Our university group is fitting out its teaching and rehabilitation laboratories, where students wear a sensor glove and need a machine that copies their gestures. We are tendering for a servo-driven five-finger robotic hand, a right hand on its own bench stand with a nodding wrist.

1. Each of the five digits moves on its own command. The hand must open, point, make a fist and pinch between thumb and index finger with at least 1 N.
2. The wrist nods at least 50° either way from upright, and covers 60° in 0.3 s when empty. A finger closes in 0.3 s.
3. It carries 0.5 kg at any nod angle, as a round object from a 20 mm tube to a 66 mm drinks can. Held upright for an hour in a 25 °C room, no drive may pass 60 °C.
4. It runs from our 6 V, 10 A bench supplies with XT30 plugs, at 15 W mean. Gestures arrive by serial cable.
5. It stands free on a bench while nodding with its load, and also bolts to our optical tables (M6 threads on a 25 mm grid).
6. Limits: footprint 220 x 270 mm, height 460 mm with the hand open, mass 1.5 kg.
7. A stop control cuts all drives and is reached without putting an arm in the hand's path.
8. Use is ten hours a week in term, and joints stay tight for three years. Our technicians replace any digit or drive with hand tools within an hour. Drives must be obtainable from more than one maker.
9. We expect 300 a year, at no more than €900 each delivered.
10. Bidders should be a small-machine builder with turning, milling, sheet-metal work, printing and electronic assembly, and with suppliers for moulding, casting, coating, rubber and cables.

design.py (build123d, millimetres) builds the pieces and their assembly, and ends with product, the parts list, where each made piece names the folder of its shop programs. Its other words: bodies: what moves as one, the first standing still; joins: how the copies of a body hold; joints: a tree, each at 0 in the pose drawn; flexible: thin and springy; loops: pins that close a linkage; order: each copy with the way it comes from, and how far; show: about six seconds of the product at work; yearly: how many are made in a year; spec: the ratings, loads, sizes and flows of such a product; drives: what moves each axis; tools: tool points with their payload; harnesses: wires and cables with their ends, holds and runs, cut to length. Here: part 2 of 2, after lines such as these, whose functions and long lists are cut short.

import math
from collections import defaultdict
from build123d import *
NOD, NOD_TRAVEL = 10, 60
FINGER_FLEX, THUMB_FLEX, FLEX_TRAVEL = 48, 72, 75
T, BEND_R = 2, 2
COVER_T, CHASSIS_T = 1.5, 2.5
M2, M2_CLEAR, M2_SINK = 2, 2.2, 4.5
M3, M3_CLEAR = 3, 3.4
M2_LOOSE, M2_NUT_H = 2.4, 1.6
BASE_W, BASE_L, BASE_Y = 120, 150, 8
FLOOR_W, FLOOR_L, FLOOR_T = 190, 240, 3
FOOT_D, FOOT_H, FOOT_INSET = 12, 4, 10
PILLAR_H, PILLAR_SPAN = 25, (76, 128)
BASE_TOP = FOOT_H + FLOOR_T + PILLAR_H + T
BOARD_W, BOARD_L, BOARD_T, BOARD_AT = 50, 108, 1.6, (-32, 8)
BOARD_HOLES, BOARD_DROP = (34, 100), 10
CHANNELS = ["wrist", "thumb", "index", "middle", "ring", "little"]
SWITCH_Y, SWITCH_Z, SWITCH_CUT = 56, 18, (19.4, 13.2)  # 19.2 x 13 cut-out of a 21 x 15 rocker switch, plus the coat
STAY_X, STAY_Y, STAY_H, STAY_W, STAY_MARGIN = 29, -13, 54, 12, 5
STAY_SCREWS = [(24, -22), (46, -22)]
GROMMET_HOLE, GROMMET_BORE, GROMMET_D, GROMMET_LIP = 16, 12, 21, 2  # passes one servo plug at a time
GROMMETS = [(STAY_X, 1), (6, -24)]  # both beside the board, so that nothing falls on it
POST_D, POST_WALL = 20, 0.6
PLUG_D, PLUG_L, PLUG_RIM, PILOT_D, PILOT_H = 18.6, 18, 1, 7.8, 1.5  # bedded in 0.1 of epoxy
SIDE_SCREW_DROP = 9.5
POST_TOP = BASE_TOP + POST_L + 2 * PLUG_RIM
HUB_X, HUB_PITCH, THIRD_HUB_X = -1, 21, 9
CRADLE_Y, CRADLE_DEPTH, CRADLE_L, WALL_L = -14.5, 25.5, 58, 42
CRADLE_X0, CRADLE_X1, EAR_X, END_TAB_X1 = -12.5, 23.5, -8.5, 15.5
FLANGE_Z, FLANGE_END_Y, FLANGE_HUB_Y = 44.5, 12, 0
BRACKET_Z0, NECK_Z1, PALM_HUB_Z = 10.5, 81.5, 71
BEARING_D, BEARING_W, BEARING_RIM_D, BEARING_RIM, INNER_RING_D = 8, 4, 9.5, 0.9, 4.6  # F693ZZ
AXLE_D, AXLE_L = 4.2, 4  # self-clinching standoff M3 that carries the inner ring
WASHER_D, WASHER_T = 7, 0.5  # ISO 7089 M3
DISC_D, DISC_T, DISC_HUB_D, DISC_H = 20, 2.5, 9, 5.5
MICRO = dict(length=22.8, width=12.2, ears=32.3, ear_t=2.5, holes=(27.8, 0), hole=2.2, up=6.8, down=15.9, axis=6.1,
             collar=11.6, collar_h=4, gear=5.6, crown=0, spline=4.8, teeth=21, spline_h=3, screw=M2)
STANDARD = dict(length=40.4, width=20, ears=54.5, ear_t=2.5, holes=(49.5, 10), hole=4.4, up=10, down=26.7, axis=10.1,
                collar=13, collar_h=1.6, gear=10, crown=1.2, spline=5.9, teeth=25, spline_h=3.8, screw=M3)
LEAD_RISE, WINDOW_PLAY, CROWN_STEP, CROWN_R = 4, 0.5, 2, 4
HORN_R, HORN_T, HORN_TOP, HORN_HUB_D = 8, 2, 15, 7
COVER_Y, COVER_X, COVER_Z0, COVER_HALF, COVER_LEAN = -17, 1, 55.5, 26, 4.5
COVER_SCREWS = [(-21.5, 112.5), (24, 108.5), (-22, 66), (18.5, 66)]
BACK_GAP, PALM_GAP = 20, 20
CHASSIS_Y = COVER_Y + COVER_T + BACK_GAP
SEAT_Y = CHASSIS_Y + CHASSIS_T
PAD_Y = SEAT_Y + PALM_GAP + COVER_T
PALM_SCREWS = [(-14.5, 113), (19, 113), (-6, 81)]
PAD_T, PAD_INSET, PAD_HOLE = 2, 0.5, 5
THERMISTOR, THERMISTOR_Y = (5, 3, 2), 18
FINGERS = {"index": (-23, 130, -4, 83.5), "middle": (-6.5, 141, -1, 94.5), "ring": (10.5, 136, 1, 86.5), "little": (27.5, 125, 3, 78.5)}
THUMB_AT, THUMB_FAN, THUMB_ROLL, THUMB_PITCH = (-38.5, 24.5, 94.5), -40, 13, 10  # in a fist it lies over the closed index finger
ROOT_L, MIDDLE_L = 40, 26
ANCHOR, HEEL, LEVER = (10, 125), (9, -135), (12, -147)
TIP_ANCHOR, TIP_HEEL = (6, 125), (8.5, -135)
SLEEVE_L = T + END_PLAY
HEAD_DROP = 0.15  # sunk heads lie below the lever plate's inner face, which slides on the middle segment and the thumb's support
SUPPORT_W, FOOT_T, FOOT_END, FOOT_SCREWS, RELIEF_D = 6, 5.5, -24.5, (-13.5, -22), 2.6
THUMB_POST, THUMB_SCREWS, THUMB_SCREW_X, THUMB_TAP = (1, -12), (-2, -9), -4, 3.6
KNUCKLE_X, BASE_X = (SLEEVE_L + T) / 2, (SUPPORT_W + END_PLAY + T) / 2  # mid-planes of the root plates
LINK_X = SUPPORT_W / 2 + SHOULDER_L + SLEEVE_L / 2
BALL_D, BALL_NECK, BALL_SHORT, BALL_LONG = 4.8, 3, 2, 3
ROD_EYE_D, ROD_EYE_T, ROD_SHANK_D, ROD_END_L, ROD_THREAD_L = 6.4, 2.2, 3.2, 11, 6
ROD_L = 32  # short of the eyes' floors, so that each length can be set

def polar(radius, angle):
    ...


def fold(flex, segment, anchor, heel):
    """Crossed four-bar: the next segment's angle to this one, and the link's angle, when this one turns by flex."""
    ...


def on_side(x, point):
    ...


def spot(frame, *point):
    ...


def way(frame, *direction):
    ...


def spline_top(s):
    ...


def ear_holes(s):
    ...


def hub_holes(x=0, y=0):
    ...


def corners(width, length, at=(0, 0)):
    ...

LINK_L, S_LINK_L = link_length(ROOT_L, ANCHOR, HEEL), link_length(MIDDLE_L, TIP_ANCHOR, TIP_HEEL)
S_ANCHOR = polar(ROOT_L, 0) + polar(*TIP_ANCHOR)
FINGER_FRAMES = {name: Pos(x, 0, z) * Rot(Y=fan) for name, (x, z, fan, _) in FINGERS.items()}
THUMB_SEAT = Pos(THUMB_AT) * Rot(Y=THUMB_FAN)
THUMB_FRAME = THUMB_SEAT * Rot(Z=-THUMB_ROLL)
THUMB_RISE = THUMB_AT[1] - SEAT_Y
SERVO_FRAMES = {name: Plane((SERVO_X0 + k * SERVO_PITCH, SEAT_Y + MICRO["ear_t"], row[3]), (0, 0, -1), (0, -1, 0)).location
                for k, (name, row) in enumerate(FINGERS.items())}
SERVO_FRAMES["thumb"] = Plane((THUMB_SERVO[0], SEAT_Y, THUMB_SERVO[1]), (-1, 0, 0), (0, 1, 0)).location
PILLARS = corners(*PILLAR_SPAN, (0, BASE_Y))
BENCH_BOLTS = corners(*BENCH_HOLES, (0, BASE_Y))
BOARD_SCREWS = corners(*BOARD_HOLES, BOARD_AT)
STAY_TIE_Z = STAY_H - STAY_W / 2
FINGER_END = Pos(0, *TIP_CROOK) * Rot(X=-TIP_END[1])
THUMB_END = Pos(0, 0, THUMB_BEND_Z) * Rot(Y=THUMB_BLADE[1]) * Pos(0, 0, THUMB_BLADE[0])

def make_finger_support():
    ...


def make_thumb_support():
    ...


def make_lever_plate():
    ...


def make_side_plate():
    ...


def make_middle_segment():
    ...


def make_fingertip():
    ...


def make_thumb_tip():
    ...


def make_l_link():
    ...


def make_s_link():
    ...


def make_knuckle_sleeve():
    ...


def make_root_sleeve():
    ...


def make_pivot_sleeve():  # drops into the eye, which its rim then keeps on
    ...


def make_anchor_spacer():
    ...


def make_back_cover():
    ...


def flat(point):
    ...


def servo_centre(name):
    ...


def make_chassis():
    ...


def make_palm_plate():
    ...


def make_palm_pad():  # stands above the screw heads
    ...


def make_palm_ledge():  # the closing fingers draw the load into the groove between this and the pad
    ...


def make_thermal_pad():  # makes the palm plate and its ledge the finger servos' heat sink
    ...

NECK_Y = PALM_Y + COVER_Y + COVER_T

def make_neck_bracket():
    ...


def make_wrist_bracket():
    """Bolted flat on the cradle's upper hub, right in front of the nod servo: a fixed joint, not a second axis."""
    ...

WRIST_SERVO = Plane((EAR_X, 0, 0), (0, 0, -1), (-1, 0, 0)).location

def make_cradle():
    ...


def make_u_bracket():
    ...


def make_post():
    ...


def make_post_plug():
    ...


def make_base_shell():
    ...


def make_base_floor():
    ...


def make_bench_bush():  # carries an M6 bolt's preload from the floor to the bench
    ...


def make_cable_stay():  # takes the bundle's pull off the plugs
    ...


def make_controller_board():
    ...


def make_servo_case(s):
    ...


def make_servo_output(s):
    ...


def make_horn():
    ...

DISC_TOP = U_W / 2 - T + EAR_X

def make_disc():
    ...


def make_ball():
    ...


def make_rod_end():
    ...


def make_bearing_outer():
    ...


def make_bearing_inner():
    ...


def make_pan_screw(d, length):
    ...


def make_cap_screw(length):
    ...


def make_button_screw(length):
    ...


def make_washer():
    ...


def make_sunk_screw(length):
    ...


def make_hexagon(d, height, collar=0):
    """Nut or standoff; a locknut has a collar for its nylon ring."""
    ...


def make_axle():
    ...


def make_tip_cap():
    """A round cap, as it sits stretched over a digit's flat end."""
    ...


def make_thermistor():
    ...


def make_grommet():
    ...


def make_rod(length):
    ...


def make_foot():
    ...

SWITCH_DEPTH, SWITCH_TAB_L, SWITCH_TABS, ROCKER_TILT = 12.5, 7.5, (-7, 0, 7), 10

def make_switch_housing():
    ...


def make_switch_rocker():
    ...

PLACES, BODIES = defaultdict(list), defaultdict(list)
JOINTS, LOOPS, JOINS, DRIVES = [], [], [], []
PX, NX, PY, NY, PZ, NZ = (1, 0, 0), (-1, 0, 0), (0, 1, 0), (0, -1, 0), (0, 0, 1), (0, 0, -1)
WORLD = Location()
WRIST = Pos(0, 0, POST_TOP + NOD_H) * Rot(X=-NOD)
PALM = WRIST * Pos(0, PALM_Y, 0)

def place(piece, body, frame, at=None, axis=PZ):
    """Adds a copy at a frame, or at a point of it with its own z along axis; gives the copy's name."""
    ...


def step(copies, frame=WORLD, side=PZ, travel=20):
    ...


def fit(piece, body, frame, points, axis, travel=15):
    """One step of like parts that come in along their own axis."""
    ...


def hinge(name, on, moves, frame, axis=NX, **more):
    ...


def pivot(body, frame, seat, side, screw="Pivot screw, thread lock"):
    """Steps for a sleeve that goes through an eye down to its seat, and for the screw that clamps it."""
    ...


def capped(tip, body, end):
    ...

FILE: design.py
def digit(name, frame, flex, support):
    """Root, middle segment and L-link on a support; a finger also gets its tip and S-link. Gives the steps at the bench."""
    root, middle, link = f"{name} root", f"{name} segment", f"{name} link"
    bend, link_angle = fold(flex, ROOT_L, ANCHOR, HEEL)
    at_root = frame * Rot(X=-flex)
    at_middle = at_root * Pos(0, 0, ROOT_L) * Rot(X=-bend)
    at_link = frame * Pos(on_side(0, polar(*ANCHOR))) * Rot(X=-link_angle)
    heel = polar(*HEEL)
    hinge(name, "hand", root, frame, range=[-flex, FLEX_TRAVEL - flex])
    hinge(f"{name} knuckle", root, middle, at_middle)
    hinge(f"{name} link pivot", "hand", link, at_link * Pos(LINK_X, 0, 0))
    LOOPS.append({"between": [link, middle], "at": spot(at_middle, on_side(KNUCKLE_X, heel)), "axis": way(frame, *NX)})
    segment = place("Thumb tip" if name == "thumb" else "Finger middle segment", middle, at_middle)
    steps = [
        {"put": [support]},
        fit("Root sleeve", root, at_root, [(T / 2 - BASE_X, 0, 0)], PX),
        step(place("Lever plate", root, at_root), frame, NX),
        *([fit("S-link screw", root, at_root, [on_side(T / 2 - KNUCKLE_X - HEAD_DROP, S_ANCHOR)], PX)] if name != "thumb" else []),
        fit("Knuckle screw, thread lock", root, at_root, [(-KNUCKLE_X - T / 2, 0, ROOT_L)], NX),
        fit("Knuckle sleeve", root, at_root, [(-SLEEVE_L / 2, 0, ROOT_L)], PX),
        step(segment, frame, PX),
        step(place("Side plate", root, at_root), frame, PX),
        fit("Nut M2", root, at_root, [(KNUCKLE_X + T / 2, 0, ROOT_L)], PX),
        fit("Root screw, thread lock", root, at_root, [(BASE_X + T / 2, 0, 0)], PX),
        fit("Nut M2", root, at_root, [(-BASE_X - T / 2, 0, 0)], NX),
        step(place("Anchor spacer", "hand", at_link, (LINK_X - SLEEVE_L / 2, 0, 0), NX), frame, PX),
        step(place("L-link", link, at_link), frame, PX),
        *pivot("hand", at_link, (LINK_X - SLEEVE_L / 2, 0, 0), PX, "Root screw, thread lock"),
        *pivot(middle, at_middle, on_side(T / 2, heel), PX)]
    if name == "thumb":
        steps.append(capped(segment, middle, at_middle * THUMB_END))
    else:
        tip, s_link = f"{name} tip", f"{name} tip link"
        curl, s_angle = fold(bend, MIDDLE_L, TIP_ANCHOR, TIP_HEEL)
        face = -KNUCKLE_X - T / 2
        at_tip = at_middle * Pos(-KNUCKLE_X, 0, MIDDLE_L) * Rot(X=-curl)
        at_s = at_root * Pos(on_side(face - SLEEVE_L / 2, S_ANCHOR)) * Rot(X=-s_angle)
        hinge(f"{name} tip joint", middle, tip, at_tip)
        hinge(f"{name} tip link pivot", root, s_link, at_s)
        LOOPS.append({"between": [s_link, tip], "at": spot(at_s, 0, 0, S_LINK_L), "axis": way(frame, *NX)})
        blade = place("Finger tip", tip, at_tip)
        steps += [
            step(blade, frame, NX),
            *pivot(middle, at_middle, (-T / 2, 0, MIDDLE_L), NX, "Tip screw"),
            fit("Pivot locknut", middle, at_middle, [(T / 2, 0, MIDDLE_L)], PX),
            step(place("S-link", s_link, at_s), frame, NX),
            *pivot(root, at_s, (SLEEVE_L / 2, 0, 0), NX, "Pivot locknut"),
            *pivot(tip, at_s, (SLEEVE_L / 2, 0, S_LINK_L), NX),
            capped(blade, tip, at_tip * FINGER_END)]
    return steps


HORN_BALL = Vector(HORN_R, 0, HORN_TOP + BALL_LONG)
HORN_MID = {"index": -82, "middle": -85, "ring": -88, "little": -97, "thumb": -55}  # at half stroke, about square to the drawbar
MICRO_STALL, MICRO_SPEED, MICRO_AMPS = 0.34, 600, 1.2  # N m, degrees a second and A at 6 V; a third of stall is taken as rated
WRIST_STALL, WRIST_SPEED, WRIST_AMPS = 3.0, 350, 3.7
LONG_COLLAR = ("thumb", "little")  # the thumb's drawbar swings furthest out of line, and the little finger's passes a standoff


def ball_seat(name):
    """The thumb's ball stands off its lever on a nut."""
    return -BASE_X - T / 2 - (M2_NUT_H if name == "thumb" else 0)


def lever_ball(name):
    return on_side(ball_seat(name) - (BALL_LONG if name in LONG_COLLAR else BALL_SHORT), polar(*LEVER))


def horn_angle(name, frame, flex):
    """Where the horn stands when the root is bent by flex."""
    mid = HORN_MID[name]

    def span(root, horn):
        return (spot(frame * Rot(X=-root), lever_ball(name)) - spot(PALM * SERVO_FRAMES[name] * Rot(Z=horn), HORN_BALL)).length

    length = (span(0, mid) + span(FLEX_TRAVEL, mid)) / 2
    low, high = sorted((mid - 80, mid + 80), key=lambda horn: span(flex, horn))
    for _ in range(30):
        horn = (low + high) / 2
        low, high = (horn, high) if span(flex, horn) < length else (low, horn)
    return horn


def servo_and_drawbar(name, frame, flex):
    """Gives the steps for the servo, its horn, the drawbar's group, the lever's ball stud and the horn's ball screw."""
    horn, rod, root = f"{name} horn", f"{name} drawbar", f"{name} root"
    at_case, at_root = PALM * SERVO_FRAMES[name], frame * Rot(X=-flex)
    at_horn = at_case * Rot(Z=horn_angle(name, frame, flex))
    unit = [place("Micro servo case", "hand", at_case), place("Micro servo output", horn, at_horn)]
    ears = [flat(spot(SERVO_FRAMES[name], *hole)) for hole in ear_holes(MICRO)]
    servo = [step(unit, PALM, NZ if name == "thumb" else PY, 30), fit("Screw M2x5, thread lock", "hand", PALM, at_depth(ears, SEAT_Y + MICRO["ear_t"]), PY)]
    arm = [step(place("Servo horn", horn, at_horn), at_case, PZ), fit("Horn screw, thread lock", horn, at_horn, [(0, 0, HORN_TOP)], PZ)]
    low, high = spot(at_horn, HORN_BALL), spot(at_root, lever_ball(name))
    along = (high - low).normalized()
    bar = [{"put": [place("Drawbar, thread lock", rod, Plane((low + high + along * ROD_L) / 2, z_dir=along).location)]}]
    for body, carrier, centre, axis, inward in ((horn, at_horn, HORN_BALL, PZ, along), (root, at_root, lever_ball(name), NX if name in LONG_COLLAR else PX, -along)):
        bore = way(carrier, *axis)
        eye = Plane(spot(carrier, centre), inward, bore - inward * bore.dot(inward)).location
        if body == (horn if name == "index" else root):  # the length is set at the end that has room; the other stays locked on the rod
            bar.append(step(place("Jam nut M2", rod, eye, (ROD_END_L, 0, 0), PX), eye, NX, 10))
        bar.append(step([place("Ball link eye", rod, eye), place("Ball link ball", body, carrier, centre, axis)], eye, NX, 10))
    hinge(f"{name} servo", "hand", horn, at_case * Pos(0, 0, MICRO["up"] + MICRO["collar_h"]), PZ)
    JOINTS.append({"name": f"{name} ball", "type": "ball", "on": root, "moves": rod, "at": high, "axis": way(at_root, *NX)})
    LOOPS.append({"between": [rod, horn], "at": low, "axis": way(at_horn, *PZ), "type": "ball"})
    # The stroke's mean ratio; the true one runs from 1.3 with a straight finger to about 3 with a closed one
    ratio = abs(horn_angle(name, frame, FLEX_TRAVEL) - horn_angle(name, frame, 0)) / FLEX_TRAVEL
    DRIVES.append({"joint": name, "by": unit, "rated": round(MICRO_STALL * ratio / 3, 3), "peak": round(MICRO_STALL * ratio, 2),
                   "speed": round(MICRO_SPEED / ratio, -1), "brake": False})
    stud = [fit("Thumb lever screw" if name == "thumb" else "Lever screw", root, at_root, [on_side(T / 2 - BASE_X - HEAD_DROP, polar(*LEVER))], PX, 10),
            fit("Locknut M2", root, at_root, [on_side(ball_seat(name) - BALL_SHORT - BALL_LONG, polar(*LEVER))], NX, 4)]
    screw = fit("Ball stud screw, thread lock", horn, at_horn, [HORN_BALL + Vector(0, 0, BALL_SHORT)], PZ)
    return servo, arm, {"group": rod, "steps": bar}, stud, screw


def at_height(points, z):
    return [(x, y, z) for x, y in points]


def at_depth(points, y):
    return [(x, y, z) for x, z in points]


def plugged_end(frame):
    return [step(place("Post plug", "stand", frame), frame, PZ),
            *[fit("Post screw, thread lock", "stand", frame, [(side[0] * POST_D / 2, 0, -SIDE_SCREW_DROP)], side) for side in (PX, NX)]]


# Stand
BOARD_Z = BASE_TOP - T - BOARD_DROP  # the board hangs parts down: its latches are reached with the floor off
SWITCH = Plane((BASE_W / 2, SWITCH_Y, SWITCH_Z), NY, PX).location
STAND_STEPS = [
    {"put": [place("Base shell", "stand", WORLD)]},
    {"group": "post", "steps": [{"put": [place("Post", "stand", Pos(0, 0, BASE_TOP + PLUG_RIM))]},
                                *plugged_end(Pos(0, 0, POST_TOP)), *plugged_end(Pos(0, 0, BASE_TOP) * Rot(X=180))]},
    step("@post"),
    fit("Black screw M3x8, thread lock", "stand", WORLD, at_height(hub_holes()[2:], BASE_TOP - T), NZ, 40),
    step(place("U-bracket", "stand", Pos(0, 0, POST_TOP))),
    fit("Black screw M3x8, thread lock", "stand", WORLD, at_height(hub_holes()[2:], POST_TOP + T), PZ),
    step([place("Stop switch housing", "stand", SWITCH), place("Stop switch rocker", "rocker", SWITCH * Pos(0, 0, 1) * Rot(Y=ROCKER_TILT))], SWITCH, PZ, 30),
    step(place("Cable stay", "stand", Pos(0, 0, BASE_TOP))),
    fit("Stay screw", "stand", WORLD, at_height(STAY_SCREWS, BASE_TOP + T), PZ),
    fit("Locknut M3", "stand", WORLD, at_height(STAY_SCREWS, BASE_TOP - T), NZ, 40),
    fit("Grommet", "stand", WORLD, at_height(GROMMETS, BASE_TOP), PZ),
    fit("Board standoff", "stand", WORLD, at_height(BOARD_SCREWS, BASE_TOP - T), NZ, 40),
    fit("Base pillar", "stand", WORLD, at_height(PILLARS, BASE_TOP - T), NZ, 40),
    fit("Screw M3x6", "stand", WORLD, at_height(BOARD_SCREWS + PILLARS, BASE_TOP), PZ),
    step(place("Controller board", "stand", Pos(*BOARD_AT, BOARD_Z) * Rot(Y=180)), WORLD, NZ, 40),
    fit("Screw M3x6", "stand", WORLD, at_height(BOARD_SCREWS, BOARD_Z - BOARD_T), NZ, 30)]
FLOOR_STEPS = [
    step(place("Base floor", "stand", Pos(0, 0, FOOT_H)), WORLD, NZ),
    step([place("Bench bush", "stand", Pos(x, y, FOOT_H)) for x, y in BENCH_BOLTS], WORLD, NZ),
    fit("Screw M3x8", "stand", WORLD, at_height(PILLARS, FOOT_H), NZ),
    step([place("Rubber foot", "stand", Pos(x, y, FOOT_H)) for x, y in corners(FLOOR_W - 2 * FOOT_INSET, FLOOR_L - 2 * FOOT_INSET, (0, BASE_Y))], WORLD, NZ)]
JOINS += [[f"{piece}-{k}", "Base floor-1", "glue"] for piece in ("Rubber foot", "Bench bush") for k in (1, 2, 3, 4)] + [["Stop switch housing-1", "Base shell-1", "snap"]]
JOINS += [[f"Post plug-{k}", "Post-1", "glue"] for k in (1, 2)] + [[f"Grommet-{k}", "Base shell-1", "snap"] for k in (1, 2)]
hinge("nod", "stand", "hand", WRIST, range=[-NOD_TRAVEL - NOD, NOD_TRAVEL - NOD])
hinge("stop switch", "stand", "rocker", SWITCH * Pos(0, 0, 1), PY, range=[-2 * ROCKER_TILT, 0], holds_by=["Stop switch rocker-1", "Stop switch housing-1"])

# Wrist: the servo's case nods with the hand; its output and disc stand still on the left cheek
AT_CASE = WRIST * WRIST_SERVO
AT_DISC = Pos(WRIST.position) * WRIST_SERVO
BEARING_AT = (CRADLE_X1 - T + AXLE_L + BEARING_W, 0, 0)  # the flange stays off the cheek, so the seat takes up the brackets' scatter
WRIST_UNIT = [place("Wrist servo case", "hand", AT_CASE), place("Wrist servo output", "stand", AT_DISC)]
WRIST_STEPS = [
    {"group": "wrist", "steps": [
        {"put": [place("Wrist bracket", "hand", WRIST)]},
        step(place("Neck bracket", "hand", WRIST), WRIST, PZ),
        fit("Bracket screw", "hand", WRIST, at_height(hub_holes(HUB_X, FLANGE_HUB_Y), FLANGE_Z - T), NZ),
        fit("Locknut M3", "hand", WRIST, at_height(hub_holes(HUB_X, FLANGE_HUB_Y), FLANGE_Z + T), PZ),
        {"group": "cradle", "steps": [{"put": [place("Servo cradle", "hand", WRIST)]}, step(place("Bearing standoff", "hand", WRIST, (CRADLE_X1 - T, 0, 0), PX), WRIST, NX, 10)]},
        step("@cradle", WRIST, NZ, 40),
        fit("Bracket screw", "hand", WRIST, at_depth(hub_holes(HUB_X, HUB_PITCH), CRADLE_Y + T), PY),
        fit("Locknut M3", "hand", WRIST, at_depth(hub_holes(HUB_X, HUB_PITCH), CRADLE_Y - T), NY),
        step(WRIST_UNIT, AT_CASE, PZ, 40),
        fit("Washer M3", "hand", AT_CASE, at_height(ear_holes(STANDARD), STANDARD["ear_t"]), PZ),
        fit("Black screw M3x8, thread lock", "hand", AT_CASE, at_height(ear_holes(STANDARD), STANDARD["ear_t"] + WASHER_T), PZ),
        fit("Nut M3", "hand", AT_CASE, at_height(ear_holes(STANDARD), -T), NZ, 6),
        step(place("Servo disc", "stand", AT_DISC), AT_DISC, PZ),
        step(place("Back cover", "hand", PALM), PALM, NY, 40),
        fit("Neck screw, thread lock", "hand", PALM, at_depth(hub_holes(HUB_X, PALM_HUB_Z)[:3], COVER_Y), NY),
        fit("Nut M3", "hand", WRIST, at_depth(hub_holes(HUB_X, PALM_HUB_Z)[:3], NECK_Y + T), PY)]},
    step("@wrist", WORLD, PZ, 50),
    fit("Disc screw, thread lock", "stand", AT_DISC, at_height(hub_holes(), DISC_TOP + T), PZ),
    fit("Disc screw, thread lock", "stand", AT_DISC, [(0, 0, DISC_TOP)], PZ),
    step([place("Bearing outer ring", "stand", WRIST, BEARING_AT, PX), place("Bearing inner ring", "hand", WRIST, BEARING_AT, PX)], WRIST, PX),
    fit("Bearing screw, thread lock", "hand", WRIST, [BEARING_AT], PX)]
JOINS += [["Bearing standoff-1", "Servo cradle-1", "press"], ["Bearing outer ring-1", "U-bracket-1", "glue"]]
DRIVES.append({"joint": "nod", "by": WRIST_UNIT[::-1], "rated": round(WRIST_STALL / 3, 3), "peak": WRIST_STALL, "speed": WRIST_SPEED, "brake": False})

# Hand
HAND_STEPS = [
    {"put": [place("Palm chassis", "hand", PALM)]},
    fit("Sunk screw M2x8, thread lock", "hand", PALM, at_depth(COVER_SCREWS, SEAT_Y), PY),
    fit("Back standoff", "hand", PALM, at_depth(COVER_SCREWS, CHASSIS_Y), NY),
    fit("Screw M2x5, thread lock", "hand", PALM, at_depth(PALM_SCREWS, CHASSIS_Y), NY),
    fit("Palm standoff", "hand", PALM, at_depth(PALM_SCREWS, SEAT_Y), PY)]
HORN_STEPS, DIGIT_STEPS = [], []
for finger, at_finger in FINGER_FRAMES.items():
    at_finger = PALM * at_finger
    bench = digit(finger, at_finger, FINGER_FLEX, place("Finger support", "hand", at_finger))
    servo_steps, horn_steps, drawbar, stud_steps, ball_screw = servo_and_drawbar(finger, at_finger, FINGER_FLEX)
    HAND_STEPS += servo_steps
    HORN_STEPS += horn_steps
    DIGIT_STEPS += [{"group": finger, "steps": bench}, step(f"@{finger}", at_finger, PZ, 40),
                    fit("Support screw, thread lock", "hand", at_finger, [(0, SEAT_Y + FOOT_T, z) for z in FOOT_SCREWS], PY),
                    drawbar, step(f"@{finger} drawbar", at_finger, NY), *stud_steps, ball_screw]
AT_THUMB = PALM * THUMB_FRAME * Rot(X=-THUMB_PITCH)
bench = digit("thumb", AT_THUMB, THUMB_FLEX, place("Thumb support", "hand", PALM * THUMB_FRAME))
servo_steps, horn_steps, drawbar, stud_steps, ball_screw = servo_and_drawbar("thumb", AT_THUMB, THUMB_FLEX)
stud_nut = fit("Nut M2", "thumb root", AT_THUMB * Rot(X=-THUMB_FLEX), [on_side(-BASE_X - T / 2, polar(*LEVER))], NX)
# The thermistor is bonded in the corner between the motors of the two inner servos, which run hottest.
AT_THERMISTOR = PALM * Pos(servo_centre("middle")[0] + MICRO["width"] / 2, THERMISTOR_Y, servo_centre("ring")[1] + MICRO["length"] / 2)
HAND_STEPS += [*servo_steps, step(place("Thermistor", "hand", AT_THERMISTOR), PALM, PY), *HORN_STEPS, *horn_steps, *DIGIT_STEPS,
               {"group": "thumb", "steps": [*bench, stud_steps[0], stud_nut, drawbar, step("@thumb drawbar", AT_THUMB, NX), stud_steps[1]]}, step("@thumb", PALM, PY, 40),
               fit("Screw M2x5, thread lock", "hand", PALM * THUMB_SEAT, [(THUMB_SCREW_X, -THUMB_RISE - CHASSIS_T, z) for z in THUMB_SCREWS], NY), ball_screw]
LAST_STEPS = [
    {"group": "hand", "steps": HAND_STEPS}, step("@hand", PALM, PY, 50),
    fit("Screw M2x5, thread lock", "hand", PALM, at_depth(COVER_SCREWS, COVER_Y), NY),
    {"group": "palm", "steps": [{"put": [place("Palm plate", "hand", PALM)]},
                                *[step(place(pad, "hand", PALM), PALM, side) for pad, side in (("Palm ledge", PZ), ("Palm pad", (0, 1, 1)), ("Thermal pad", NY))]]},
    {"put": ["@palm"], "path": [way(PALM, *PY) * 2, way(PALM, *PX) * 70]},
    fit("Screw M2x5, thread lock", "hand", PALM, at_depth(PALM_SCREWS, PAD_Y), PY, 8)]
JOINS += [[f"{pad}-1", "Palm plate-1", "glue"] for pad in ("Palm pad", "Palm ledge", "Thermal pad")] + [["Thermistor-1", "Micro servo case-3", "glue"]]


def copies(piece, shape):
    return [at * shape for at in PLACES[piece]]


if __name__ == "__main__":
    assembly = Compound(children=[
        *copies("Base shell", make_base_shell()),  # Base shell
        *copies("Base floor", make_base_floor()),  # Base floor
        *copies("Bench bush", make_bench_bush()),  # Bench bush
        *copies("Cable stay", make_cable_stay()),  # Cable stay
        *copies("Controller board", make_controller_board()),  # Controller board
        *copies("Post", make_post()),  # Post
        *copies("Post plug", make_post_plug()),  # Post plug
        *copies("U-bracket", make_u_bracket()),  # U-bracket
        *copies("Servo cradle", make_cradle()),  # Servo cradle
        *copies("Wrist bracket", make_wrist_bracket()),  # Wrist bracket
        *copies("Neck bracket", make_neck_bracket()),  # Neck bracket
        *copies("Back cover", make_back_cover()),  # Back cover
        *copies("Palm chassis", make_chassis()),  # Palm chassis
        *copies("Palm plate", make_palm_plate()),  # Palm plate
        *copies("Palm pad", make_palm_pad()),  # Palm pad
        *copies("Palm ledge", make_palm_ledge()),  # Palm ledge
        *copies("Thermal pad", make_thermal_pad()),  # Thermal pad
        *copies("Finger support", make_finger_support()),  # Finger support
        *copies("Thumb support", make_thumb_support()),  # Thumb support
        *copies("Lever plate", make_lever_plate()),  # Lever plate
        *copies("Side plate", make_side_plate()),  # Side plate
        *copies("Finger middle segment", make_middle_segment()),  # Finger middle segment
        *copies("Finger tip", make_fingertip()),  # Finger tip
        *copies("Thumb tip", make_thumb_tip()),  # Thumb tip
        *copies("L-link", make_l_link()),  # L-link
        *copies("S-link", make_s_link()),  # S-link
        *copies("Pivot sleeve", make_pivot_sleeve()),  # Pivot sleeve
        *copies("Root sleeve", make_root_sleeve()),  # Root sleeve
        *copies("Knuckle sleeve", make_knuckle_sleeve()),  # Knuckle sleeve
        *copies("Anchor spacer", make_anchor_spacer()),  # Anchor spacer
        *copies("Tip cap", make_tip_cap()),  # Tip cap
        *copies("Thermistor", make_thermistor()),  # Thermistor
        *copies("Grommet", make_grommet()),  # Grommet
        *copies("Wrist servo case", make_servo_case(STANDARD)),  # Wrist servo case
        *copies("Wrist servo output", make_servo_output(STANDARD)),  # Wrist servo output
        *copies("Servo disc", make_disc()),  # Servo disc
        *copies("Bearing outer ring", make_bearing_outer()),  # Bearing outer ring
        *copies("Bearing inner ring", make_bearing_inner()),  # Bearing inner ring
        *copies("Micro servo case", make_servo_case(MICRO)),  # Micro servo case
        *copies("Micro servo output", make_servo_output(MICRO)),  # Micro servo output
        *copies("Servo horn", make_horn()),  # Servo horn
        *copies("Ball link eye", make_rod_end()),  # Ball link eye
        *copies("Ball link ball", make_ball()),  # Ball link ball
        *copies("Drawbar, thread lock", make_rod(ROD_L)),  # Drawbar, thread lock
        *copies("Stop switch housing", make_switch_housing()),  # Stop switch housing
        *copies("Stop switch rocker", make_switch_rocker()),  # Stop switch rocker
        *copies("Rubber foot", make_foot()),  # Rubber foot
        *copies("Base pillar", make_hexagon(M3, PILLAR_H)),  # Base pillar
        *copies("Board standoff", make_hexagon(M3, BOARD_DROP)),  # Board standoff
        *copies("Back standoff", make_hexagon(M2, BACK_GAP)),  # Back standoff
        *copies("Palm standoff", make_hexagon(M2, PALM_GAP)),  # Palm standoff
        *copies("Nut M3", make_hexagon(M3, 2.4)),  # Nut M3
        *copies("Locknut M3", make_hexagon(M3, 2.4, 1.6)),  # Locknut M3
        *copies("Washer M3", make_washer()),  # Washer M3
        *copies("Jam nut M2", make_hexagon(M2, 1)),  # Jam nut M2
        *copies("Nut M2", make_hexagon(M2, M2_NUT_H)),  # Nut M2
        *copies("Locknut M2", make_hexagon(M2, M2_NUT_H, 0.6)),  # Locknut M2
        *copies("Pivot locknut", make_hexagon(M2, M2_NUT_H, 0.6)),  # Pivot locknut
        *copies("Bearing standoff", make_axle()),  # Bearing standoff
        *copies("Neck screw, thread lock", make_pan_screw(M3, 6)),  # Neck screw, thread lock
        *copies("Post screw, thread lock", make_cap_screw(6)),  # Post screw, thread lock
        *copies("Bracket screw", make_button_screw(10)),  # Bracket screw
        *copies("Stay screw", make_button_screw(10)),  # Stay screw
        *copies("Disc screw, thread lock", make_pan_screw(M3, 6)),  # Disc screw, thread lock
        *copies("Screw M3x6", make_pan_screw(M3, 6)),  # Screw M3x6
        *copies("Screw M3x8", make_pan_screw(M3, 8)),  # Screw M3x8
        *copies("Black screw M3x8, thread lock", make_pan_screw(M3, 8)),  # Black screw M3x8, thread lock
        *copies("Bearing screw, thread lock", make_button_screw(8)),  # Bearing screw, thread lock
        *copies("Pivot screw, thread lock", make_pan_screw(M2, 5)),  # Pivot screw, thread lock
        *copies("Horn screw, thread lock", make_pan_screw(M2, 4)),  # Horn screw, thread lock
        *copies("Screw M2x5, thread lock", make_pan_screw(M2, 5)),  # Screw M2x5, thread lock
        *copies("Support screw, thread lock", make_pan_screw(M2, 8)),  # Support screw, thread lock
        *copies("Tip screw", make_pan_screw(M2, 8)),  # Tip screw
        *copies("Ball stud screw, thread lock", make_pan_screw(M2, 8)),  # Ball stud screw, thread lock
        *copies("Knuckle screw, thread lock", make_pan_screw(M2, 8)),  # Knuckle screw, thread lock
        *copies("Root screw, thread lock", make_pan_screw(M2, 12)),  # Root screw, thread lock
        *copies("Sunk screw M2x8, thread lock", make_sunk_screw(8)),  # Sunk screw M2x8, thread lock
        *copies("S-link screw", make_sunk_screw(8)),  # S-link screw
        *copies("Lever screw", make_sunk_screw(10)),  # Lever screw
        *copies("Thumb lever screw", make_sunk_screw(12)),  # Thumb lever screw
    ])


def tapped(d, start, end):
    return {"male": False, "d": d, "pitch": {M2: 0.4, M3: 0.5}[d], "from": list(start), "to": list(end)}


def made(folder, material="aluminium 5052-H32", finish="black anodised aluminium"):
    return {"folder": folder, "material": material, "finish": finish}


def standoff(d, length, grams):
    depth = min(6, length / 2)
    return {"bought": f"hexagon standoff M{d} x {length}, female-female, brass", "material": "brass", "finish": "brass", "grams": grams,
            "threads": [tapped(d, (0, 0, 0), (0, 0, depth)), tapped(d, (0, 0, length), (0, 0, length - depth))]}


def servo_output(name, s, grams):
    return {"bought": name, "material": "brass", "finish": "brass", "grams": grams,
            "threads": [tapped(s["screw"], (0, 0, spline_top(s)), (0, 0, spline_top(s) - s["spline_h"] - 1))]}

def lead_end(case, frame, s):
    return {"on": case, "by": "lead", "at": spot(frame, s["axis"], 0, LEAD_RISE - s["down"]), "out": way(frame, *PX), "row": way(frame, *PY), "pitch": 1}


def header_end(channel):
    return {"board": "Controller board-1", "ref": f"J{CHANNELS.index(channel) + 1}", "keyed": "numbered sleeves, and leads cut to the order of the sockets"}


def servo_wires(channel, size, amps):
    k = CHANNELS.index(channel) + 1
    cores = ((f"S{k}", "orange", 0.01), (f"VS{k}", "red", amps), (f"RET{k}", "brown", amps))
    return [[net, f"{channel}_plug.{pin}", f"{channel}.{pin}", f"{size} {colour}", load] for pin, (net, colour, load) in enumerate(cores, 1)]


def in_palm(*point):
    return spot(PALM, *point)


BUNDLE_D = 5.5
POST_TIE_Z, FAN_OUT_Z = 70, 28
HAND_HARNESS = {
    "name": "Hand leads", "after": "@hand",
    "ends": {**{name: lead_end(f"Micro servo case-{k}", PALM * frame, MICRO) for k, (name, frame) in enumerate(SERVO_FRAMES.items(), 1)},
             **{f"{name}_plug": header_end(name) for name in SERVO_FRAMES},
             "heat": {"on": "Thermistor-1", "by": "lead", "at": spot(AT_THERMISTOR, THERMISTOR[0], 0, THERMISTOR[2] / 2), "out": way(PALM, *PX), "row": way(PALM, *PY), "pitch": 1},
             "heat_plug": {"board": "Controller board-1", "ref": "J11"}},
    "holds": {"left": {"at": in_palm(-6, 16, 73), "along": way(PALM, *PX)},
              "right": {"at": in_palm(14.5, 17, 67.5), "along": way(PALM, 1, -0.1, -0.5)},
              "heat_dab": {"by": "glue", "on": "Micro servo case-4", "at": in_palm(28.2, 14, 85), "along": way(PALM, *NZ)},
              "palm_tie": {"tie": "Palm chassis-1", "at": in_palm(28.5, 11.5, 63.5), "along": way(PALM, 0.25, 0, -1)},
              "stay_tie": {"tie": "Cable stay-1", "at": (STAY_X, STAY_Y + T + BUNDLE_D / 2, BASE_TOP + STAY_TIE_Z), "along": (-0.1, 0, -1)},
              "fan": {"at": (*GROMMETS[0], FAN_OUT_Z), "along": NZ}},
    "runs": [{"via": ["thumb", 58, in_palm(-18.5, -5, 70), in_palm(-25, -2, 71), in_palm(-28.5, 5.5, 68.5), in_palm(-22, 13.5, 70), "left"], "cover": "sleeve"},  # round the rim, below the thumb's wing
             ["index", 15, "left"], ["left", 23, "right"], ["middle", 31, in_palm(0, 19, 78), "right"], ["ring", 17, "right"],
             ["right", 18, "palm_tie"], ["little", 18.5, "palm_tie"],
             ["heat", 36, in_palm(16, THERMISTOR_Y, 104.5), in_palm(27.5, 16, 98), "heat_dab", 23, "palm_tie"],
             {"via": ["palm_tie", 166, (35, 12, 217), (35, 6, 193), (35, 0, 168), (42, -2, 145), (35, -2, 119), "stay_tie"], "cover": "tape"},  # a close-wound black wrap
             {"via": ["stay_tie", 57, (*GROMMETS[0], BASE_TOP + GROMMET_LIP), "fan"], "cover": "tape"},
             *[["fan", length, f"{name}_plug"] for name, length in zip(CHANNELS[1:], (50, 44, 44, 48, 56))],
             ["fan", 108, (22, -20, 12), (8, -45, 12), (-15, -58, 15), "heat_plug"]],
    "wires": [*[wire for name in SERVO_FRAMES for wire in servo_wires(name, "AWG26 flex", MICRO_AMPS)],
              *[[net, f"heat_plug.{pin}", f"heat.{pin}", "AWG28 flex black", 0.001] for pin, net in enumerate(("HEAT", "GND"), 1)]]}
WRIST_HARNESS = {
    "name": "Wrist lead", "after": "Bearing screw, thread lock-1",
    "ends": {"wrist": lead_end("Wrist servo case-1", AT_CASE, STANDARD) | {"pitch": 1.3}, "wrist_plug": header_end("wrist")},
    "holds": {"post_tie": {"tie": "Post-1", "at": (2, -POST_D / 2 - 2.5, POST_TIE_Z), "along": NZ}},
    "runs": [["wrist", 148, (13, -6, 162), (6, -16, 155), (-3, -19, 152), (-8, -19, 140), (2, -21, 122), (14, -29, 109), (17, -30, 97), (7, -18, 85), "post_tie",
              165, (*GROMMETS[1], BASE_TOP + GROMMET_LIP), (*GROMMETS[1], FAN_OUT_Z), (30, -20, 20), (40, 5, 16), (25, 31, 17), "wrist_plug"]],
    "wires": servo_wires("wrist", "AWG24 flex", 3)}  # the wrist's fuse trips at 3 A
SWITCH_HARNESS = {
    "name": "Stop switch lead", "after": "Controller board-1",
    "ends": {"board": {"board": "Controller board-1", "ref": "J8"},
             **{f"tab{k}": {"on": "Stop switch housing-1", "by": "spade 4.8", "at": spot(SWITCH, x, 0, -SWITCH_DEPTH - SWITCH_TAB_L), "out": NX, "row": PZ}
                for k, x in enumerate(SWITCH_TABS, 1)}},
    "runs": [["board", 40, "tab1"], ["board", 36, "tab2"], ["board", 34, "tab3"]],
    "wires": [["GND", "board.1", "tab1.1", "AWG18 black", 1], ["VSERVO", "board.3", "tab2.1", "AWG18 orange", 5.5], ["VSAFE", "board.2", "tab3.1", "AWG18 red", 5.5]]}

# The servos are ordered with 400 mm leads, which are cut to length and crimped.
MICRO_NAME = f"hobby servo micro 14 g with potentiometer, digital, metal gears, {MICRO_STALL} N m at 6 V, stall {MICRO_AMPS} A"
STANDARD_NAME = f"hobby servo standard 65 g with potentiometer, digital, steel gears, {WRIST_STALL} N m at 6 V, stall {WRIST_AMPS} A, {WRIST_SPEED} deg/s"
BALL_LINK_NAME = "ball link rod end M2, ball 4.8, bore 2"
BEARING_NAME = "flanged ball bearing F693ZZ 3 x 8 x 4"
SWITCH_NAME = "snap-in rocker switch KCD1, changeover, red rocker, 10 A"
BLACK = {"finish": "blackened steel"}
OPEN = {**dict.fromkeys(FINGERS, -FINGER_FLEX), "thumb": -THUMB_FLEX}
CLOSED = {name: straight + FLEX_TRAVEL for name, straight in OPEN.items()}
PINCH = {"index": OPEN["index"] + 56.8, "thumb": OPEN["thumb"] + 56}  # the index cap comes down square on the thumb's, which holds against it
KEY_PINCH = {"index": OPEN["index"] + 58.5, "thumb": OPEN["thumb"] + 48.2}  # the thumb closes on the flat side of the index cap
ASIDE = {"thumb": OPEN["thumb"] + 40}  # where the thumb waits while the index finger goes by

product = {
    "name": "Five-finger servo robot hand",
    "yearly": 300,
    "pieces": {
        "Base shell": made("base_shell", "steel DC01", "black paint"),  # powder coat
        "Base floor": made("base_floor"),
        "Bench bush": made("bench_bush", "aluminium 6061-T6", "aluminium"),
        "Cable stay": made("cable_stay"),
        "Controller board": made("controller_board", "FR4", "green plastic"),
        "Post": made("post", "stainless steel 304", "polished stainless steel"),
        "Post plug": made("post_plug", "aluminium 6061-T6", "aluminium"),
        "U-bracket": made("u_bracket"),
        "Servo cradle": made("servo_cradle"),
        "Wrist bracket": made("wrist_bracket"),
        "Neck bracket": made("neck_bracket"),
        "Back cover": made("back_cover"),
        "Palm chassis": made("palm_chassis", "aluminium 6061-T6"),
        "Palm plate": made("palm_plate"),
        "Palm pad": made("palm_pad", "rubber NBR", "black rubber"),
        "Palm ledge": made("palm_ledge", "rubber NBR", "black rubber"),
        "Thermal pad": made("thermal_pad", "silicone", "dark grey rubber"),  # ceramic-filled silicone
        "Finger support": made("finger_support", "aluminium 6061-T6"),
        "Thumb support": made("thumb_support", "aluminium 6061-T6"),
        "Lever plate": made("lever_plate"),
        "Side plate": made("side_plate"),
        "Finger middle segment": made("middle_segment"),
        "Finger tip": made("fingertip"),
        "Thumb tip": made("thumb_tip"),
        "L-link": made("l_link", finish="aluminium"),
        "S-link": made("s_link", finish="aluminium"),
        "Pivot sleeve": made("pivot_sleeve", "brass C360", "brass"),
        "Root sleeve": made("root_sleeve", "brass C360", "brass"),
        "Knuckle sleeve": made("knuckle_sleeve", "brass C360", "brass"),
        "Anchor spacer": made("anchor_spacer", "free-cutting steel 11SMnPb30", "blackened steel"),
        "Tip cap": {"bought": "rubber end cap, bore 5 x 11 long, wall 0.6", "material": "rubber", "finish": "black rubber", "grams": 0.2},
        "Thermistor": {"bought": "NTC thermistor 10k, epoxy head 5 x 3 x 2, with leads", "material": "epoxy", "finish": "black plastic", "grams": 0.1},
        "Grommet": {"bought": "rubber grommet for a 16 mm hole, 16 x 12, 2 mm panel", "material": "rubber", "finish": "black rubber", "grams": 1.4, "flexible": True},
        "Wrist servo case": {"bought": STANDARD_NAME, "material": "pa6, glass-filled", "finish": "black plastic", "grams": 64},
        "Wrist servo output": servo_output(STANDARD_NAME, STANDARD, 1),
        "Servo disc": {"bought": "servo disc horn 25T, 20 mm, 4 x M3 on 14", "material": "aluminium", "finish": "aluminium", "grams": 2.5,
                       "threads": [tapped(M3, (x, y, DISC_TOP), (x, y, DISC_TOP - DISC_T)) for x, y in hub_holes()]},
        "Bearing outer ring": {"bought": BEARING_NAME, "material": "bearing steel 100Cr6", "finish": "steel", "grams": 0.7},
        "Bearing inner ring": {"bought": BEARING_NAME, "material": "bearing steel 100Cr6", "finish": "steel", "grams": 0.3},
        "Micro servo case": {"bought": MICRO_NAME, "material": "pa6, glass-filled", "finish": "black plastic", "grams": 13.3},
        "Micro servo output": servo_output(MICRO_NAME, MICRO, 0.7),
        "Servo horn": {"bought": f"single-arm horn 21T, tapped M2 at {HORN_R} mm", "material": "aluminium", "finish": "black anodised aluminium", "grams": 0.5,
                       "threads": [tapped(M2, (HORN_R, 0, HORN_TOP), (HORN_R, 0, HORN_TOP - HORN_T))]},
        "Ball link eye": {"bought": BALL_LINK_NAME, "material": "aluminium", "finish": "aluminium", "grams": 0.2,
                          "threads": [tapped(M2, (ROD_END_L, 0, 0), (ROD_END_L - ROD_THREAD_L, 0, 0))]},
        "Ball link ball": {"bought": BALL_LINK_NAME, "material": "steel", "finish": "chrome", "grams": 0.4},
        "Drawbar, thread lock": {"bought": f"ROD M2x{ROD_L}"},
        "Stop switch housing": {"bought": SWITCH_NAME, "material": "pa66", "finish": "black plastic", "grams": 3},
        "Stop switch rocker": {"bought": SWITCH_NAME, "material": "pa66", "finish": "red plastic", "grams": 1},
        "Rubber foot": {"bought": f"FOOT {FOOT_D}x{FOOT_H}"},
        "Base pillar": standoff(M3, PILLAR_H, 4.8),
        "Board standoff": standoff(M3, BOARD_DROP, 1.7),
        "Back standoff": standoff(M2, BACK_GAP, 2),
        "Palm standoff": standoff(M2, PALM_GAP, 2),
        "Nut M3": {"bought": "ISO4032 M3", **BLACK},
        "Locknut M3": {"bought": "ISO10511 M3", **BLACK},
        "Washer M3": {"bought": "ISO7089 M3", **BLACK},
        "Jam nut M2": {"bought": "ISO4035 M2"},
        "Nut M2": {"bought": "ISO4032 M2", **BLACK},
        "Locknut M2": {"bought": "ISO10511 M2"},
        "Pivot locknut": {"bought": "ISO10511 M2", **BLACK},
        "Bearing standoff": {"bought": f"STANDOFF M3x{AXLE_L}"},
        "Neck screw, thread lock": {"bought": "ISO7045 M3x6"},
        "Post screw, thread lock": {"bought": "ISO4762 M3x6", "finish": "stainless steel"},
        "Bracket screw": {"bought": "ISO7380 M3x10", "finish": "zinc steel"},
        "Stay screw": {"bought": "ISO7380 M3x10", "finish": "zinc steel"},
        "Disc screw, thread lock": {"bought": "ISO7045 M3x6", **BLACK},
        "Screw M3x6": {"bought": "ISO7045 M3x6"},
        "Screw M3x8": {"bought": "ISO7045 M3x8"},
        "Black screw M3x8, thread lock": {"bought": "ISO7045 M3x8", **BLACK},
        "Bearing screw, thread lock": {"bought": "ISO7380 M3x8"},
        "Pivot screw, thread lock": {"bought": "ISO7045 M2x5", **BLACK},
        "Horn screw, thread lock": {"bought": "ISO7045 M2x4"},
        "Screw M2x5, thread lock": {"bought": "ISO7045 M2x5"},
        "Support screw, thread lock": {"bought": "ISO7045 M2x8"},
        "Tip screw": {"bought": "ISO7045 M2x8", **BLACK},
        "Ball stud screw, thread lock": {"bought": "ISO7045 M2x8"},
        "Knuckle screw, thread lock": {"bought": "ISO7045 M2x8", **BLACK},
        "Root screw, thread lock": {"bought": "ISO7045 M2x12", **BLACK},
        "Sunk screw M2x8, thread lock": {"bought": "ISO10642 M2x8"},
        "S-link screw": {"bought": "ISO10642 M2x8"},
        "Lever screw": {"bought": "ISO10642 M2x10", "finish": "stainless steel"},
        "Thumb lever screw": {"bought": "ISO10642 M2x12", "finish": "stainless steel"},
    },
    "bodies": dict(BODIES),
    "joins": JOINS,
    "joints": JOINTS,
    "loops": LOOPS,
    "drives": DRIVES,
    # The payload lies in the groove between the palm's pad and ledge, and the four fingertips press it there with 5 N at rated torque.
    "tools": [{"on": "Palm pad-1", "at": spot(PALM, 5, PAD_Y + PAD_T, 105), "payload_kg": 0.5}],
    # Rails: VIN, 6 V 10 A from a bench supply at the XT30 inlet J7; VFUSED behind the 5 A time-lag fuse; VGUARD behind two MOSFETs that shut
    # out a reversed supply or one over 6.7 V; VSAFE behind the relay K1; VSERVO behind the stop switch (J8, Stop switch lead), 3.2 A at rated
    # torque and 9.7 A for the moment that all servos start; +3V3, 50 mA, from the regulator on VGUARD, for the controller.
    # K1 is a 10 A changeover relay with a 6 V coil, at most 12.5 mm high. A voltage detector holds it in while VGUARD is above 4.6 V; when the
    # supply fails it throws VSAFE, and with it VSERVO, to ground.
    # Wrist servo, 3.7 A at stall: socket J1, Wrist lead. Thumb, index, middle, ring and little servos, 1.2 A each: J2 to J6, Hand leads.
    # The controller reads each servo's current on a shunt and eases a blocked one back to a third of stall, which also sets the grip.
    # Unless it is told that the hand is empty, it nods at no more than 175 degrees a second, with ramps as for 350 in 0.2 s.
    # Failing that, a resettable fuse (F2 to F7) trips below stall: at 3 A for the wrist, 1 A for a digit.
    # Thermistor on the inner finger servos: J11, Hand leads. The full grip, 0.4 A a finger, is for moves; a load at rest is kept with
    # 0.22 A, which warms the servos by 28 K. From 55 C, after five minutes of full grip, the controller allows only that and slow nods;
    # at 65 C it rights the hand and eases off.
    # The stop switch throws VSERVO from the supply to ground: the motors then brake through their bridges' diodes, and a loaded hand
    # sinks at about half the servo's full speed to the stop pin in the wrist servo, 95 degrees from upright.
    # Each servo holds its own bridge driver and potentiometer; there are no brakes or fans. Gestures come in at the serial socket J9.
    "harnesses": [SWITCH_HARNESS, WRIST_HARNESS, HAND_HARNESS],
    "order": STAND_STEPS + WRIST_STEPS + LAST_STEPS + FLOOR_STEPS,
    "show": [{"move": OPEN, "seconds": 0.8},
             {"move": PINCH, "seconds": 0.7},
             {"move": {**ASIDE, "index": -8}, "seconds": 0.3},
             {"move": KEY_PINCH, "seconds": 0.4},
             {"move": {**OPEN, "nod": -40}, "seconds": 0.9},
             {"move": {**CLOSED, **ASIDE, "nod": 35}, "seconds": 1.1},
             {"move": CLOSED, "seconds": 0.4},
             {"move": ASIDE, "seconds": 0.4},
             {"move": {**OPEN, "nod": 0}, "seconds": 0.8},
             {"move": dict.fromkeys(OPEN, 0), "seconds": 0.7}],
    "spec": {"grams": 1350, "volts": 6, "watts": 15},
}
